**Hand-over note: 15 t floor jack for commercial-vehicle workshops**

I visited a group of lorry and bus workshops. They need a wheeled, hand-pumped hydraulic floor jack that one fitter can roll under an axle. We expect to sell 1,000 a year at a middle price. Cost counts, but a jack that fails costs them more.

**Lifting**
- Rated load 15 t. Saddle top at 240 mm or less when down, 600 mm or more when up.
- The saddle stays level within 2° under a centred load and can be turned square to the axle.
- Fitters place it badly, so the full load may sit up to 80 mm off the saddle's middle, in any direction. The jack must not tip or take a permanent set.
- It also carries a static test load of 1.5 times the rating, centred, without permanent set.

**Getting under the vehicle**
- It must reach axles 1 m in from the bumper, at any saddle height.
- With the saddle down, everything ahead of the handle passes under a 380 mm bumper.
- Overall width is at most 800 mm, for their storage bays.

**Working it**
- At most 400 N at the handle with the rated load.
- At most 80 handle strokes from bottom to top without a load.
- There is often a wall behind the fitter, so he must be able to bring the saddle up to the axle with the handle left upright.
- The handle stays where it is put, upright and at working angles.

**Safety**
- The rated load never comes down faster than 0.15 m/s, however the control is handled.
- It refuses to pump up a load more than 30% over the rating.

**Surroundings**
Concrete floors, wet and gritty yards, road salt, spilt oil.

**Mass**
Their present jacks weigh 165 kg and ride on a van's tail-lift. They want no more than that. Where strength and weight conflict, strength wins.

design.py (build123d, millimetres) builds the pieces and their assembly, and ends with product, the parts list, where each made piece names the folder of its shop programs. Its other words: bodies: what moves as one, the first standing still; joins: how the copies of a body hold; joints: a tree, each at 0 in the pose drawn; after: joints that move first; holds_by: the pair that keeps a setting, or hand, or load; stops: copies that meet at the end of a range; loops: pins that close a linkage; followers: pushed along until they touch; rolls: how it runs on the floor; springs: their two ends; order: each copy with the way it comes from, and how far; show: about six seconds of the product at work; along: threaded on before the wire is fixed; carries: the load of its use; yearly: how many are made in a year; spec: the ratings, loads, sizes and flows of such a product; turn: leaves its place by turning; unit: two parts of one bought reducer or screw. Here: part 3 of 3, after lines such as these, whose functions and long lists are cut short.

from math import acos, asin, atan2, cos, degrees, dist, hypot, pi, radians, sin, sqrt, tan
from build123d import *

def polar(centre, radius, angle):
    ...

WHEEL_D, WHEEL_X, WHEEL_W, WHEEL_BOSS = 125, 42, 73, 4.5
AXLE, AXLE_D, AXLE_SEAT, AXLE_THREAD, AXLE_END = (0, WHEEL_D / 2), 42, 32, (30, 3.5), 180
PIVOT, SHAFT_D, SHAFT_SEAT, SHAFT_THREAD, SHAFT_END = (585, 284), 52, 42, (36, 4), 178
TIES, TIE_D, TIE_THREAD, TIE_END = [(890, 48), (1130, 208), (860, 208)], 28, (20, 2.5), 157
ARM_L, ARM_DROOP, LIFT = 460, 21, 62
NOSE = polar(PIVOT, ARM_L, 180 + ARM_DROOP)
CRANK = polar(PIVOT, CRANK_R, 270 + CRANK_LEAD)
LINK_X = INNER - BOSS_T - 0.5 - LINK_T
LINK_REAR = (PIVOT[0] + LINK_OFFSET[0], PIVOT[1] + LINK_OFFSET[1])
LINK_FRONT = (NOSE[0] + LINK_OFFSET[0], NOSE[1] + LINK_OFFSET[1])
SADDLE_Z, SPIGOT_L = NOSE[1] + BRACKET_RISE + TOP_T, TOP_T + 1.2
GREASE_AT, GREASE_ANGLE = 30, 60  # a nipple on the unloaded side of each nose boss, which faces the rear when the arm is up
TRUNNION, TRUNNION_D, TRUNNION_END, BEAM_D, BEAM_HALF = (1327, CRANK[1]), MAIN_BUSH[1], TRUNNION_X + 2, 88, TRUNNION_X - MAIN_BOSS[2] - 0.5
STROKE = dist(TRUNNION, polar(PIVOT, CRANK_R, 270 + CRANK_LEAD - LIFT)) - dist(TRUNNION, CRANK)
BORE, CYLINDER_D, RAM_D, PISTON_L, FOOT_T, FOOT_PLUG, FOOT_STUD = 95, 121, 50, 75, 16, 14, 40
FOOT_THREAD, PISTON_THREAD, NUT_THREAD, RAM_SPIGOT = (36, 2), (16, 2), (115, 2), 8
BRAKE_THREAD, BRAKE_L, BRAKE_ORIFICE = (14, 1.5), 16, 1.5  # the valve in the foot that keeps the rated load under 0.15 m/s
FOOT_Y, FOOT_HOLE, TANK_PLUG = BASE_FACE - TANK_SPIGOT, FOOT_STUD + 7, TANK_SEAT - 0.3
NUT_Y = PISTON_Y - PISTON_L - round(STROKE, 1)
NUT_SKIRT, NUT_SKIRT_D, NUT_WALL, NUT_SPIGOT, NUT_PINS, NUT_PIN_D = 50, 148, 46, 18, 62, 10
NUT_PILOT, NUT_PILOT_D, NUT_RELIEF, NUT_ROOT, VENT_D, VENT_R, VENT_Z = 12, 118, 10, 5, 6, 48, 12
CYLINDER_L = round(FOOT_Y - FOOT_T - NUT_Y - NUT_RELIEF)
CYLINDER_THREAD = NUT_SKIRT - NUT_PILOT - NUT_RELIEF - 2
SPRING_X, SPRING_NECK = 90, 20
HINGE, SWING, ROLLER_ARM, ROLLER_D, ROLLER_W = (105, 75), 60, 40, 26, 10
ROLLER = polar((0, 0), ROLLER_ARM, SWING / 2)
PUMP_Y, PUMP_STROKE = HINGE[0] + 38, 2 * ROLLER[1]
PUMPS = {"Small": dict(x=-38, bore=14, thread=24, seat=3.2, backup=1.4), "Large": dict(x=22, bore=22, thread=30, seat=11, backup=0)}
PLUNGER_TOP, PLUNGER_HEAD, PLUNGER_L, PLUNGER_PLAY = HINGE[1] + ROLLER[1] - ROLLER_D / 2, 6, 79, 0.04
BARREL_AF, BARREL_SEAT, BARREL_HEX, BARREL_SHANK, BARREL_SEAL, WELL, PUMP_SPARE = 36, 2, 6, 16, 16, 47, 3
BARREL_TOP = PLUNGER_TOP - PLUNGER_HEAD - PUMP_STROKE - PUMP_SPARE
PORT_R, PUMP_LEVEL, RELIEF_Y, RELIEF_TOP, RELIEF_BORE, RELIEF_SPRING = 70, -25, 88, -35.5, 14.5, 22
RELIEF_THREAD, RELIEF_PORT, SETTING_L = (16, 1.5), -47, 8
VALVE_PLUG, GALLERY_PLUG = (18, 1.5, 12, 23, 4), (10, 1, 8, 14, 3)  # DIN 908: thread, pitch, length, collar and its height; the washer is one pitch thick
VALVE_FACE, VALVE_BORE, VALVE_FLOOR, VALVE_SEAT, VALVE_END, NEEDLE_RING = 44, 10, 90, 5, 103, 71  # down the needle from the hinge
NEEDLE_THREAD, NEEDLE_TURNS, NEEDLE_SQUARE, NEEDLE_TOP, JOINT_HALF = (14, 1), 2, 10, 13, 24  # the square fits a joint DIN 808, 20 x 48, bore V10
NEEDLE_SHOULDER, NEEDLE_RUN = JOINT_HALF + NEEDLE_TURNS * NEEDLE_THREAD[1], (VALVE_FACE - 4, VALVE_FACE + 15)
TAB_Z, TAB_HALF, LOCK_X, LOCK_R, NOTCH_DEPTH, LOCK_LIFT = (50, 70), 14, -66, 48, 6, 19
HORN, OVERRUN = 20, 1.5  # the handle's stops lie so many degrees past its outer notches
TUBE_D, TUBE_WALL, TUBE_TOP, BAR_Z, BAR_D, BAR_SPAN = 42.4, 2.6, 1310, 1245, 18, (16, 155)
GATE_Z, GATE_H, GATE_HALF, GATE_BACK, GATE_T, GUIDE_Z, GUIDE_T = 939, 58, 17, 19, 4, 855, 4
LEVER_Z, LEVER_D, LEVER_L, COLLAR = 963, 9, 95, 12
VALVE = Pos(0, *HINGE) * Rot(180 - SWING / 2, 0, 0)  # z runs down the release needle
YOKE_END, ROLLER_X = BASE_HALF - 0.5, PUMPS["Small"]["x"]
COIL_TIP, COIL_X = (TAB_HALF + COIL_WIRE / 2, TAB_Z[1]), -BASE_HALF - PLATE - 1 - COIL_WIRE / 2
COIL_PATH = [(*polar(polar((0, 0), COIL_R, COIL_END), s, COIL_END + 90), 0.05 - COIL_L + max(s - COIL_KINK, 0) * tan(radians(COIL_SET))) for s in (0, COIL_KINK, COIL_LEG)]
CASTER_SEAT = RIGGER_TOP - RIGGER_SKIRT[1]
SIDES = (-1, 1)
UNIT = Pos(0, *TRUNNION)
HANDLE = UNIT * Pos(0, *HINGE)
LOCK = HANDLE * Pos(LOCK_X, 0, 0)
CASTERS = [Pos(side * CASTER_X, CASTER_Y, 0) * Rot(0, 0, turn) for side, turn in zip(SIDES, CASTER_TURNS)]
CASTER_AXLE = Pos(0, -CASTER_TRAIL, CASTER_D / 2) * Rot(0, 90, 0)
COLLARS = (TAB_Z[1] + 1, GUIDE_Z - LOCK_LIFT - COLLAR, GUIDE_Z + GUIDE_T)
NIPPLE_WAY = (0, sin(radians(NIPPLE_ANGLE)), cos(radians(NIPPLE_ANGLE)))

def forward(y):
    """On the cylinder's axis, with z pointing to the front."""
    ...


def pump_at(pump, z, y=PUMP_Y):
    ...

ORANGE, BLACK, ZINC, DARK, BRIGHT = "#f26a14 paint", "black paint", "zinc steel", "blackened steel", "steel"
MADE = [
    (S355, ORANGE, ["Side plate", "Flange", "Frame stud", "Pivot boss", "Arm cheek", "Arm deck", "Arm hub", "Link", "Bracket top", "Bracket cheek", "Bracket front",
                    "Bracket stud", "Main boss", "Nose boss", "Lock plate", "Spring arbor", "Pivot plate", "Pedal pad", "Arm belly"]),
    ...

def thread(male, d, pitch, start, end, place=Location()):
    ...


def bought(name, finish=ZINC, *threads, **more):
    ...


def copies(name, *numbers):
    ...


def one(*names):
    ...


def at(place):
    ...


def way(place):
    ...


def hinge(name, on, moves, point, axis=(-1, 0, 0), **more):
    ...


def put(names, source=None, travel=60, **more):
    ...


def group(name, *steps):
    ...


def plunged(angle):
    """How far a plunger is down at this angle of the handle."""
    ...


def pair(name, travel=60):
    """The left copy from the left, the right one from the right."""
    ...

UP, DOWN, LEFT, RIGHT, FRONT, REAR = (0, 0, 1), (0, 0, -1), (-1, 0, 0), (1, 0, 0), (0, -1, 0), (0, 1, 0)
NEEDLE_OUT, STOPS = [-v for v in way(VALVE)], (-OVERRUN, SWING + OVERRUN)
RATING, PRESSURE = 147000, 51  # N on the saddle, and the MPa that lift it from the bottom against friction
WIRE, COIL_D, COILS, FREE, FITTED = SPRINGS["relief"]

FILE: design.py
POPPET_FORCE = (FREE - FITTED) * 81500 * WIRE**4 / (8 * (COIL_D - WIRE) ** 3 * COILS)
OVERLOAD, UNLOADING = (POPPET_FORCE / (pi * p["seat"] ** 2 / 4) for p in PUMPS.values())  # MPa at which the poppets open: 55 and 4.7
PUMP_FORCE = sum(mpa * pi * p["bore"] ** 2 / 4 for mpa, p in zip((PRESSURE, UNLOADING), PUMPS.values()))  # of both plungers
CASTER = "heavy swivel caster, steel wheel 90 x 42 on a 20 axle, hardened races, M20 stem, 3500 kg standing load"
JOINT = "universal joint DIN 808, 20 x 48, bores V10 and B10 with a 4 mm pin hole"

BUSH = {"finish": "brass", "material": "phosphor bronze"}
COPPER = {"finish": "copper", "material": "copper"}
RUBBER = {"finish": "black rubber", "material": "rubber NBR"}
SEAL = {"finish": "black rubber", "material": "TPU"}
# ram, foot, plate bolts, saddle bolt and setting screws go in with thread lock, taper plugs with sealant
# nuts are tightened to 700 Nm on the arm shaft, 500 on the axle and 200 on the tie bars, which their shoulders bear twice over
THREADS = {
    "Pump base": [thread(False, *FOOT_THREAD, -FOOT_Y - 2.3, -FOOT_Y - FOOT_HOLE + 3, Rot(90, 0, 0)), thread(False, *NEEDLE_THREAD, VALVE_FACE, VALVE_FACE + 18.5, VALVE),
                  *[thread(False, p["thread"], 1.5, 0, -BARREL_SHANK - 3, Pos(p["x"], PUMP_Y, 0)) for p in PUMPS.values()]],
    **{f"{size} barrel": [thread(True, p["thread"], 1.5, -3, -BARREL_SHANK - BARREL_SEAT)] for size, p in PUMPS.items()},
    "Cylinder foot": [thread(True, *FOOT_THREAD, -4, -FOOT_STUD), thread(False, *BRAKE_THREAD, -FOOT_STUD, BRAKE_L + 3 - FOOT_STUD)],
    "Release needle": [thread(True, *NEEDLE_THREAD, *NEEDLE_RUN)],
    "Cylinder": [thread(True, *NUT_THREAD, CYLINDER_L - CYLINDER_THREAD, CYLINDER_L)], "Tank nut": [thread(False, *NUT_THREAD, NUT_PILOT - NUT_SKIRT, -NUT_RELIEF)],
    "Ram": [thread(True, *PISTON_THREAD, -4, -28)], "Piston": [thread(False, *PISTON_THREAD, PISTON_L - RAM_SPIGOT, PISTON_L - RAM_SPIGOT - 31)],
}

product = {
    "name": "Long-chassis hydraulic floor jack, 15 t",
    "yearly": 1000,
    "pieces": {
        **{name: {"folder": name.lower().replace(" ", "_"), "material": material, "finish": finish, **({"threads": THREADS[name]} if name in THREADS else {})}
           for material, finish, names in MADE for name in names},
        "Axle washer": bought("spring washer DIN 127 B30", DARK),
        "Axle nut": bought("ISO4033 M30", DARK, thread(False, *AXLE_THREAD, 0, 28.6)),
        "Shaft washer": bought("spring washer DIN 127 B36", DARK),
        "Shaft nut": bought("ISO4033 M36", DARK, thread(False, *SHAFT_THREAD, 0, 34.7)),
        **{name: bought("spring washer DIN 127 B20") for name in ("Tie washer", "Caster washer")},
        **{name: bought("ISO4032 M20") for name in ("Tie nut", "Caster nut")},
        "Caster stem": bought(CASTER, BLACK, thread(True, 20, 2.5, 20, 54)),
        "Caster fork": bought(CASTER, BLACK),
        "Caster wheel": bought(CASTER, DARK),
        "Cover screw": bought("ISO7380 M6x12"),
        "Grease nipple": bought("grease nipple DIN 71412 A M6", ZINC, thread(True, 6, 1, 0, -5.5)),
        "Rear link clip": bought("circlip DIN 471 50 x 2", DARK, material="spring steel", flexible=True),
        "Front link clip": bought("circlip DIN 471 35 x 1.5", DARK, material="spring steel", flexible=True),
        "Pin clip": bought("circlip DIN 471 40 x 1.75", DARK, material="spring steel", flexible=True),
        "Main bush": bought("wrapped plain bush ISO 3547, PTFE-lined, 75 x 80 x 30", **BUSH),
        "Nose bush": bought("solid plain bush ISO 4379, high-tensile bronze CuZn25Al5, 40 x 44 x 40, with grease hole and groove", **BUSH),
        "Guide bush": bought("wrapped plain bush ISO 3547, PTFE-lined, 50 x 55 x 25", **BUSH),
        "Pedal clip": bought("DIN6799 12", DARK),
        "Lever clip": bought("DIN6799 7", DARK),
        "Saddle washer": bought("washer ISO 7094 M12"),
        **{name: bought("ISO4017 M12x20") for name in ("Saddle bolt", "Handle bolt")},
        "Handle washer": bought("ISO7089 M12"),
        "Plate bolt": bought("ISO4017 M12x30"),
        "Ram pin": bought("spring pin ISO 8752 8 x 60", DARK),
        **{name: bought("spring pin ISO 8752 4 x 20", DARK) for name in ("Joint pin", "Rod pin")},
        "Knob pin": bought("spring pin ISO 8752 4 x 32", DARK),
        "Piston seal": bought("piston U-cup 95 x 80 x 12", **SEAL),
        "Wiper": bought("rod wiper 50 x 58 x 5", **SEAL),
        "Back-up ring": bought("back-up ring 80 x 95 x 1.5, scarf cut", "white plastic", material="acetal (POM)", flexible=True),
        "Plunger back-up ring": bought("back-up ring 14 x 18.1 x 1.4, scarf cut", "white plastic", material="PTFE", flexible=True),
        "Foot seal": bought("ORING 38x3", **SEAL),
        "Small plunger seal": bought("ORING 13.5x2.5", **SEAL),
        "Needle seal": bought("ORING 7.5x1.5", **SEAL),
        "Large plunger seal": bought("ORING 21.5x2.5", **RUBBER),
        "Tank seal": bought("ORING 156x3", **RUBBER),
        "Ram seal": bought("ORING 49x4", **RUBBER),
        "Fill plug": bought("vented oil fill plug, 12 mm", **RUBBER),
        "Inlet ball": bought("BALL 10", BRIGHT),
        "Outlet ball": bought("BALL 14", BRIGHT),
        # it passes the pump's oil and the empty arm's freely; only its orifice is drawn
        "Lowering valve": bought("hose-burst insert M14x1.5, 700 bar, closing at 10 l/min to a 1.5 mm orifice", BRIGHT, thread(True, *BRAKE_THREAD, 0, BRAKE_L)),
        "Valve plug": bought("collar plug DIN 908 M18x1.5", DARK, thread(True, *VALVE_PLUG[:2], 0, -VALVE_PLUG[2])),
        "Valve washer": bought("sealing washer DIN 7603 A 18 x 22", **COPPER),
        "Gallery plug": bought("collar plug DIN 908 M10x1", DARK, thread(True, *GALLERY_PLUG[:2], 0, -GALLERY_PLUG[2])),
        "Gallery washer": bought("sealing washer DIN 7603 A 10 x 13.5", **COPPER),
        "Drain plug": bought("taper plug DIN 906 M10x1", DARK, thread(True, 10, 1, 0, -8)),
        "Relief cap": bought("taper plug DIN 906 M16x1.5", DARK, thread(True, *RELIEF_THREAD, 0, -8)),
        "Setting screw": bought("set screw DIN 913 M16x1.5 x 8, thread lock", DARK, thread(True, *RELIEF_THREAD, 0, -SETTING_L)),
        "Small copper washer": bought("sealing washer DIN 7603 A 24 x 30", **COPPER),
        "Large copper washer": bought("sealing washer DIN 7603 A 30 x 36", **COPPER),
        **{name: bought(JOINT, DARK) for name in ("Lower joint fork", "Joint cross", "Upper joint fork")},
        "Roller pin": bought("hardened dowel pin ISO 8734 12 x 32", BRIGHT),
        "Collar": bought("shaft collar DIN 705 A12", ZINC, {"male": False, "d": 6, "pitch": 1, "from": [0, -11, COLLAR / 2], "to": [0, -5, COLLAR / 2]}),
        "Collar screw": bought("ISO4026 M6x6"),
    },
    "bodies": {
        "frame": [],
        "arm": copies("Arm cheek") + copies("Main boss", 3, 4) + copies("Main bush", 3, 4) + copies("Nose boss") + copies("Nose bush") + one("Arm deck", "Arm belly", "Arm hub")
        + copies("Grease nipple", 1, 2, 3),
        "bracket": one("Bracket top", "Bracket front", "Bracket pin") + copies("Bracket cheek") + copies("Bracket stud") + copies("Pin clip") + copies("Front link clip"),
        "saddle": one("Saddle", "Saddle washer", "Saddle bolt"),
        "unit": one("Pump base", "Cylinder foot", "Foot seal", "Cylinder", "Tank shell", "Tank nut", "Ram seal", "Fill plug", "Lock plate", "Pivot plate", "Pedal clip")
        + one("Lowering valve", "Guide bush", "Wiper", "Drain plug", "Plunger back-up ring", "Spring arbor", "Handle spring")
        + [c for name in ("Valve washer", "Gallery plug", "Gallery washer", "Relief cap") for c in copies(name)]
        + [f"{size} {name}-1" for size in PUMPS for name in ("copper washer", "barrel", "plunger seal")] + copies("Plate bolt", 1, 2, 3, 4)
        + [c for name in ("Tank seal", "Inlet ball", "Inlet spring", "Outlet ball", "Check spring", "Valve plug", "Poppet", "Relief spring", "Setting screw", "Pivot pin") for c in copies(name)],
        "ram": one("Ram", "Piston", "Piston seal", "Back-up ring", "Crosshead", "Ram pin"),
        "roller": one("Roller"),
        "handle": one("Yoke", "Roller pin", "Handle tube", "Handle washer", "Handle bolt", "Lock bracket", "Lock spring")
        + copies("Rod bush") + copies("Handle bar") + copies("Grip") + copies("Guide tab"),
        "pedal": one("Pedal lever", "Pedal pad"),
        "small plunger": ["Small plunger-1", "Plunger spring-1"],
        "large plunger": ["Large plunger-1", "Plunger spring-2"],
        "lock": one("Lock rod", "Lock lever", "Lever clip") + copies("Collar", 1, 2, 3) + copies("Collar screw", 1, 2, 3),
        "knob": one("Knob", "Knob pin", "Release rod", "Rod pin", "Release stub", "Joint pin", "Upper joint fork") + ["Collar-4", "Collar screw-4"],
        "needle": one("Release needle", "Needle seal"),
        "fork": one("Lower joint fork"),
        "cross": one("Joint cross"),
        **{f"{side} {name.lower()}": [f"{name}-{n}"] for n, side in enumerate(("left", "right"), 1) for name in ("Link", "Front wheel", "Caster fork", "Caster wheel")},
    },
    "joins": [
        # MIG fillets of 6 all round the bosses, and along hub and deck on both faces of the cheeks, filling the wedges between them; the cylinder is welded through its wall
        *[[f"{a}-{n}", f"{b}-{n}", "weld"] for n in (1, 2) for a, b in (("Flange", "Side plate"), ("Outrigger", "Side plate"), ("Frame stud", "Side plate"), ("Pivot boss", "Side plate"),
                                                                       ("Frame stud", "Pivot boss"), ("Main boss", "Side plate"), ("Nose boss", "Arm cheek"), ("Bracket stud", "Bracket cheek"))],
        *[[f"Main boss-{n + 2}", f"Arm cheek-{n}", "weld"] for n in (1, 2)],
        *[["Arm belly-1", other, "weld"] for other in copies("Arm cheek") + one("Arm hub", "Arm deck")],  # a fillet of 6 all round its outer face
        *[[f"{name} bush-{n + 1}", f"{name} boss-{n + 1}", "press"] for name, count in (("Main", 4), ("Nose", 2)) for n in range(count)],
        *[[f"{a}-{n}", f"{b}-1", "weld"] for n in (1, 2) for a, b in (("Arm cheek", "Arm hub"), ("Arm cheek", "Arm deck"), ("Bracket cheek", "Bracket top"),
                                                                     ("Bracket cheek", "Bracket front"), ("Handle bar", "Handle tube"), ("Guide tab", "Handle tube"))],
        *[[*one(a, b), "weld"] for a, b in (("Arm deck", "Arm hub"), ("Spring arbor", "Lock plate"), ("Bracket front", "Bracket top"), ("Cylinder foot", "Cylinder"), ("Pedal pad", "Pedal lever"), ("Lock bracket", "Handle tube"))],
        ["Lock bracket-1", "Guide tab-2", "weld"], ["Pivot pin-1", "Lock plate-1", "press"], ["Pivot pin-2", "Pivot plate-1", "press"],
        # the fill plug is also kept by its barb
        *[[*one(a, b), "press"] for a, b in (("Ram pin", "Crosshead"), ("Ram pin", "Ram"), ("Joint pin", "Upper joint fork"), ("Joint pin", "Release stub"),
                                            ("Rod pin", "Release rod"), ("Guide bush", "Tank nut"),
                                            ("Knob pin", "Knob"), ("Knob pin", "Release rod"), ("Fill plug", "Tank shell"), ("Roller pin", "Yoke"))],
        *[[f"Grip-{n}", f"Handle bar-{n}", "press"] for n in (1, 2)],
    ],
    "joints": [
        hinge("lift", "frame", "arm", (0, *PIVOT), range=[0, LIFT], holds_by="load"),
        hinge("level", "arm", "bracket", (0, *NOSE)),
        hinge("swivel", "bracket", "saddle", (0, NOSE[0], SADDLE_Z), UP),
        hinge("rock", "frame", "unit", (0, *TRUNNION)),
        {"name": "ram", "type": "slide", "on": "unit", "moves": "ram", "at": at(forward(NUT_Y)), "axis": list(FRONT), "range": [0, STROKE], "holds_by": "load"},
        hinge("handle", "unit", "handle", at(HANDLE), range=list(STOPS), after={"lock.slide": LOCK_LIFT}, holds_by=one("Lock rod", "Lock plate")),
        hinge("roller", "handle", "roller", at(HANDLE * Pos(ROLLER_X, *ROLLER))),
        hinge("pedal", "unit", "pedal", at(HANDLE), range=[-OVERRUN, SWING / 2 + degrees(asin((PUMP_STROKE / 2 + PUMP_SPARE) / ROLLER_ARM))]),
        *[{"name": f"{size.lower()} plunger", "type": "slide", "on": "unit", "moves": f"{size.lower()} plunger", "at": at(pump_at(pump, BARREL_TOP)), "axis": list(DOWN),
           "range": [plunged(-OVERRUN), end]} for (size, pump), end in zip(PUMPS.items(), (plunged(SWING + OVERRUN), PUMP_STROKE + PUMP_SPARE))],
        {"name": "lock", "type": "turn-slide", "on": "handle", "moves": "lock", "at": at(LOCK * Pos(0, 0, GUIDE_Z)), "axis": list(UP),
         "range": {"slide": [0, LOCK_LIFT], "turn": [0, 90]}, "after": {"lock.slide": LOCK_LIFT}},
        hinge("knob", "handle", "knob", at(HANDLE * Pos(0, 0, TUBE_TOP)), UP, range=[0, 360 * NEEDLE_TURNS], after={"handle": 0}),
        {"name": "needle", "type": "screw", "on": "unit", "moves": "needle", "at": at(UNIT * VALVE * Pos(0, 0, VALVE_FACE)), "axis": NEEDLE_OUT,
         "pitch": NEEDLE_THREAD[1], "range": [0, 360 * NEEDLE_TURNS], "after": {"handle": 0}},
        {"name": "fork", "type": "slide", "on": "needle", "moves": "fork", "at": at(UNIT * VALVE * Pos(0, 0, JOINT_HALF)), "axis": way(VALVE), "range": [0, NEEDLE_SHOULDER - JOINT_HALF]},
        hinge("cross", "fork", "cross", at(HANDLE), way(VALVE * Rot(90, 0, 0))),
        *[joint for side, s, caster in zip(("left", "right"), SIDES, CASTERS) for joint in (
            hinge(f"{side} link", "frame", f"{side} link", (s * LINK_X, *LINK_REAR)),
            hinge(f"{side} front wheel", "frame", f"{side} front wheel", (s * WHEEL_X, *AXLE)),
            hinge(f"{side} caster", "frame", f"{side} caster fork", at(caster * Pos(0, 0, CASTER_SEAT)), UP),
            hinge(f"{side} caster wheel", f"{side} caster fork", f"{side} caster wheel", at(caster * CASTER_AXLE), way(caster * CASTER_AXLE)))],
    ],
    "loops": [
        {"between": ["ram", "arm"], "at": [0, *CRANK], "axis": list(RIGHT)},
        *[{"between": [link, "bracket"], "at": [s * LINK_X, *LINK_FRONT], "axis": list(RIGHT)} for link, s in zip(("left link", "right link"), SIDES)],
        *[{"between": ["cross", "knob"], "at": at(HANDLE * Pos(s * 8.2, 0, 0)), "axis": list(RIGHT)} for s in SIDES],
    ],
    "stops": [
        {"joint": "lift", "at": 0, "between": one("Piston", "Cylinder foot")},
        {"joint": "lift", "at": LIFT, "between": one("Piston", "Tank nut")},
        *[{"joint": "handle", "at": end, "between": one("Yoke", "Lock plate")} for end in STOPS],
        {"joint": "large plunger", "at": PUMP_STROKE + PUMP_SPARE, "between": one("Large plunger", "Large barrel")},
        {"joint": "lock.slide", "at": 0, "between": ["Collar-3", "Guide tab-1"]},
        {"joint": "lock.slide", "at": LOCK_LIFT, "between": ["Collar-2", "Guide tab-1"]},
        {"joint": "needle", "at": 0, "between": one("Release needle", "Pump base")},
        {"joint": "needle", "at": 360 * NEEDLE_TURNS, "between": one("Release needle", "Lower joint fork")},
    ],
    "followers": [
        {"joint": "small plunger", "between": one("Small plunger", "Roller"), "toward": -1},
        {"joint": "pedal", "between": one("Pedal lever", "Yoke"), "toward": -1},
        {"joint": "large plunger", "between": one("Large plunger", "Pedal lever"), "toward": -1},
    ],
    "springs": [
        *[{"copy": f"Plunger spring-{n}", "from": [f"{size.lower()} plunger", at(pump_at(pump, PLUNGER_TOP - PLUNGER_HEAD))],
           "to": ["unit", at(pump_at(pump, BARREL_SEAT + BARREL_HEX))]} for n, (size, pump) in enumerate(PUMPS.items(), 1)],
        {"copy": "Handle spring-1", "from": ["unit", at(HANDLE * Pos(COIL_X + COIL_PATH[-1][2], *COIL_PATH[-1][:2]))], "to": ["handle", at(HANDLE * Pos(COIL_X, *COIL_TIP))]},
        {"copy": "Lock spring-1", "from": ["handle", at(LOCK * Pos(0, 0, GATE_Z))], "to": ["lock", at(LOCK * Pos(0, 0, COLLARS[2] + COLLAR))]},
        *[{"copy": f"Return spring-{n}", "from": ["frame", [s * SPRING_X, *TIES[1]]], "to": ["ram", [s * SPRING_X, *CRANK]]} for n, s in enumerate(SIDES, 1)],
    ],
    "rolls": {"along": list(FRONT), "wheels": [[f"{side} {name.lower()}", f"{name}-{n}"] for n, side in enumerate(("left", "right"), 1) for name in ("Front wheel", "Caster wheel")]},
    "carries": [{"on": one("Saddle"), "newtons": RATING}],
    "spec": {
        "grams": 165000,
        "work": [{"drive": "handle", "by": "arm", "out": "small plunger", "travel": PUMP_STROKE, "newtons": round(PUMP_FORCE)},
                 {"drive": "ram", "by": "fluid", "out": "lift", "travel": LIFT, "newtons": round(RATING * ARM_L * cos(radians(LIFT - ARM_DROOP))),
                  "rated": round(OVERLOAD * pi * BORE**2 / 4)}],
        "loads": [{"in": "Cylinder-1", "bar": round(10 * OVERLOAD)}, {"joint": "handle", "newtons": 400}],
        "flows": [{"of": "hydraulic oil", "bar": round(10 * OVERLOAD), "in": at(forward(FOOT_Y - 10)), "out": at(UNIT * Pos(0, FOOT_Y + 5, -PORT_R)),
                   "open": {"knob": 360 * NEEDLE_TURNS}, "shut": {"knob": 0}, "bore": 1}],
    },
    "order": [
        *[group(f"side {n}", put(f"Side plate-{n}"), put([f"Pivot boss-{n}", f"Main boss-{n}"], (-s, 0, 0)), put([f"Frame stud-{n}", f"Flange-{n}", f"Outrigger-{n}"], (s, 0, 0), 70),
                put(f"Main bush-{n}", (-s, 0, 0))) for n, s in enumerate(SIDES, 1)],
        *[group(f"cheek {n}", put(f"Arm cheek-{n}"), put([f"Main boss-{n + 2}", f"Nose boss-{n}"], (-s, 0, 0))) for n, s in enumerate(SIDES, 1)],

        group("bracket", put("Bracket top-1"), put(copies("Bracket cheek"), DOWN), put("Bracket front-1", FRONT), *pair("Bracket stud"),
              put("Saddle-1", UP), put("Saddle washer-1", DOWN), put("Saddle bolt-1", DOWN)),
        group("cylinder", put("Cylinder-1"), put("Cylinder foot-1", REAR), put("Lowering valve-1", REAR)),
        group("ram", put("Ram-1"), put("Piston-1", REAR), put("Back-up ring-1", REAR), put("Piston seal-1", REAR)),
        group("tank nut", put("Tank nut-1"), put("Guide bush-1", REAR, 90), put("Ram seal-1", FRONT), put("Wiper-1", FRONT), put("Tank seal-2", REAR, 100)),
        group("needle", put("Release needle-1"), put("Needle seal-1", way(VALVE))),
        group("Small barrel", put("Small barrel-1"), put("Small plunger seal-1", UP), put("Plunger back-up ring-1", UP)),
        group("Large barrel", put("Large barrel-1"), put("Large plunger seal-1", UP)),
        group("Lock plate", put("Lock plate-1"), put("Spring arbor-1", LEFT), put("Pivot pin-1", LEFT, 120)),
        group("Pivot plate", put("Pivot plate-1"), put("Pivot pin-2", RIGHT, 80)),
        group("release rod", put("Release rod-1"), put("Rod pin-1", REAR)),
        group("pedal", put("Pedal lever-1"), put("Pedal pad-1", UP)),
        group("yoke", put("Yoke-1"), put("Roller-1", REAR), put("Roller pin-1", LEFT), put("@pedal", DOWN, 100)),
        group("unit", put("Pump base-1"), put(copies("Inlet ball"), UP, 100), put(copies("Inlet spring"), UP, 100), put(copies("Outlet ball"), UP, 80), put(copies("Check spring"), UP),
              put(copies("Valve washer"), UP), put(copies("Valve plug"), UP), put(copies("Gallery washer"), REAR), put(copies("Gallery plug"), REAR),
              put(copies("Poppet"), DOWN), put(copies("Relief spring"), DOWN), put(copies("Setting screw"), DOWN), put(copies("Relief cap") + ["Drain plug-1"], DOWN),
              put("@needle", NEEDLE_OUT, 80), put(one("Small copper washer", "Large copper washer"), UP), put("@Small barrel", UP), put("@Large barrel", UP),
              put(copies("Plunger spring"), UP), put(one("Small plunger", "Large plunger"), UP, 100),
              put(one("Foot seal", "Tank seal"), FRONT), put("@cylinder", FRONT), put("@ram", FRONT, 320), put("Tank shell-1", FRONT, 650), put("@tank nut", FRONT, 400), put("Fill plug-1", UP),
              put(one("Lower joint fork", "Joint cross", "Upper joint fork"), NEEDLE_OUT), put("@yoke", UP, 150), put("@Lock plate", LEFT, 80), put("@Pivot plate", RIGHT, 80),
              *[put(copies("Plate bolt", 2 * n - 1, 2 * n), (s, 0, 0)) for n, s in enumerate(SIDES, 1)], put("Pedal clip-1", FRONT, 40), put("Handle spring-1", LEFT),
              put("Collar-4", REAR, 50), put("Release stub-1", UP, 170), put("Collar screw-4", FRONT, 30), put("Joint pin-1", REAR, 80)),
        group("arm", put("Arm hub-1"), put("@cheek 1", LEFT, 90), put("@cheek 2", RIGHT, 90), put("Arm deck-1", UP), put("Arm belly-1", DOWN, 250),
              put("Main bush-3", LEFT), put("Main bush-4", RIGHT), *pair("Nose bush"), put("Grease nipple-1", NIPPLE_WAY),
              put(copies("Grease nipple", 2, 3), (0, *polar((0, 0), 1, GREASE_ANGLE))), put("Crosshead-1", RIGHT, 200),
              put("@bracket", FRONT, 200), put("Bracket pin-1", RIGHT, 200), *pair("Pin clip", 30), put("@unit", REAR, 80), put("Ram pin-1", DOWN, 80), *pair("Link", 40), *pair("Front link clip", 30)),
        group("handle", put("Handle tube-1"), *pair("Handle bar"), put(copies("Guide tab"), LEFT), put("Lock bracket-1", LEFT, 80), *pair("Grip", 130), put("Rod bush-1", UP),
              put("Rod bush-2", DOWN), put("@release rod", DOWN, 1300), put("Knob-1", UP), put("Knob pin-1", REAR), put(copies("Collar", 2, 3), LEFT), put("Lock spring-1", LEFT), put("Lock rod-1", DOWN, 200),
              put("Lock lever-1", LEFT), put("Lever clip-1", UP), put("Collar-1", DOWN), put(copies("Collar screw", 1, 2, 3), FRONT)),
        # weldments are coated before anything is fitted to them, and the unit is filled and bled before the cover goes on
        put("@side 1"), put(one("Front axle", "Arm shaft") + copies("Tie bar", 1, 2, 3), RIGHT, 80),
        put("Front wheel-1", RIGHT, 320), put("Axle spacer-1", RIGHT, 250), put("Front wheel-2", RIGHT, 160), put("@arm", RIGHT, 340), put("@side 2", RIGHT, 100),
        *[put(f"Rear link clip-{n}", (-s, 0, 0), 15) for n, s in enumerate(SIDES, 1)],
        *[put([f"Axle {part}-{n}", f"Shaft {part}-{n}", *copies(f"Tie {part}", 3 * n - 2, 3 * n - 1, 3 * n)], (s, 0, 0)) for part in ("washer", "nut") for n, s in enumerate(SIDES, 1)],
        put(copies("Return spring"), path=[[0, 0, 30], [0, 230, 52], [0, 0, 150]]),
        *[put([f"Caster {part}-{n}" for part in ("stem", "fork", "wheel")], DOWN, 80) for n in (1, 2)], put(copies("Caster washer"), UP), put(copies("Caster nut"), UP),
        put("@handle", UP, 100), put("Handle washer-1", FRONT), put("Handle bolt-1", FRONT),
        put("Cover-1", UP), *[put(copies("Cover screw", 2 * n - 1, 2 * n), (s, 0, 0)) for n, s in enumerate(SIDES, 1)],
    ],
    "show": [
        {"move": {"roll": 200}, "seconds": 0.8},
        {"move": {"lock.slide": LOCK_LIFT}, "seconds": 0.3},
        # the whole lift takes about 70 strokes without a load and 235 with one
        *[step for stroke in (1, 2, 3) for step in ({"move": {"handle": SWING, "lift": LIFT * stroke / 3}, "seconds": 0.7}, {"move": {"handle": 0}, "seconds": 0.4})],
        {"move": {"knob": 360, "handle": 0}, "seconds": 0.6},
        {"move": {"lift": 0}, "seconds": 1.2},
    ],
}
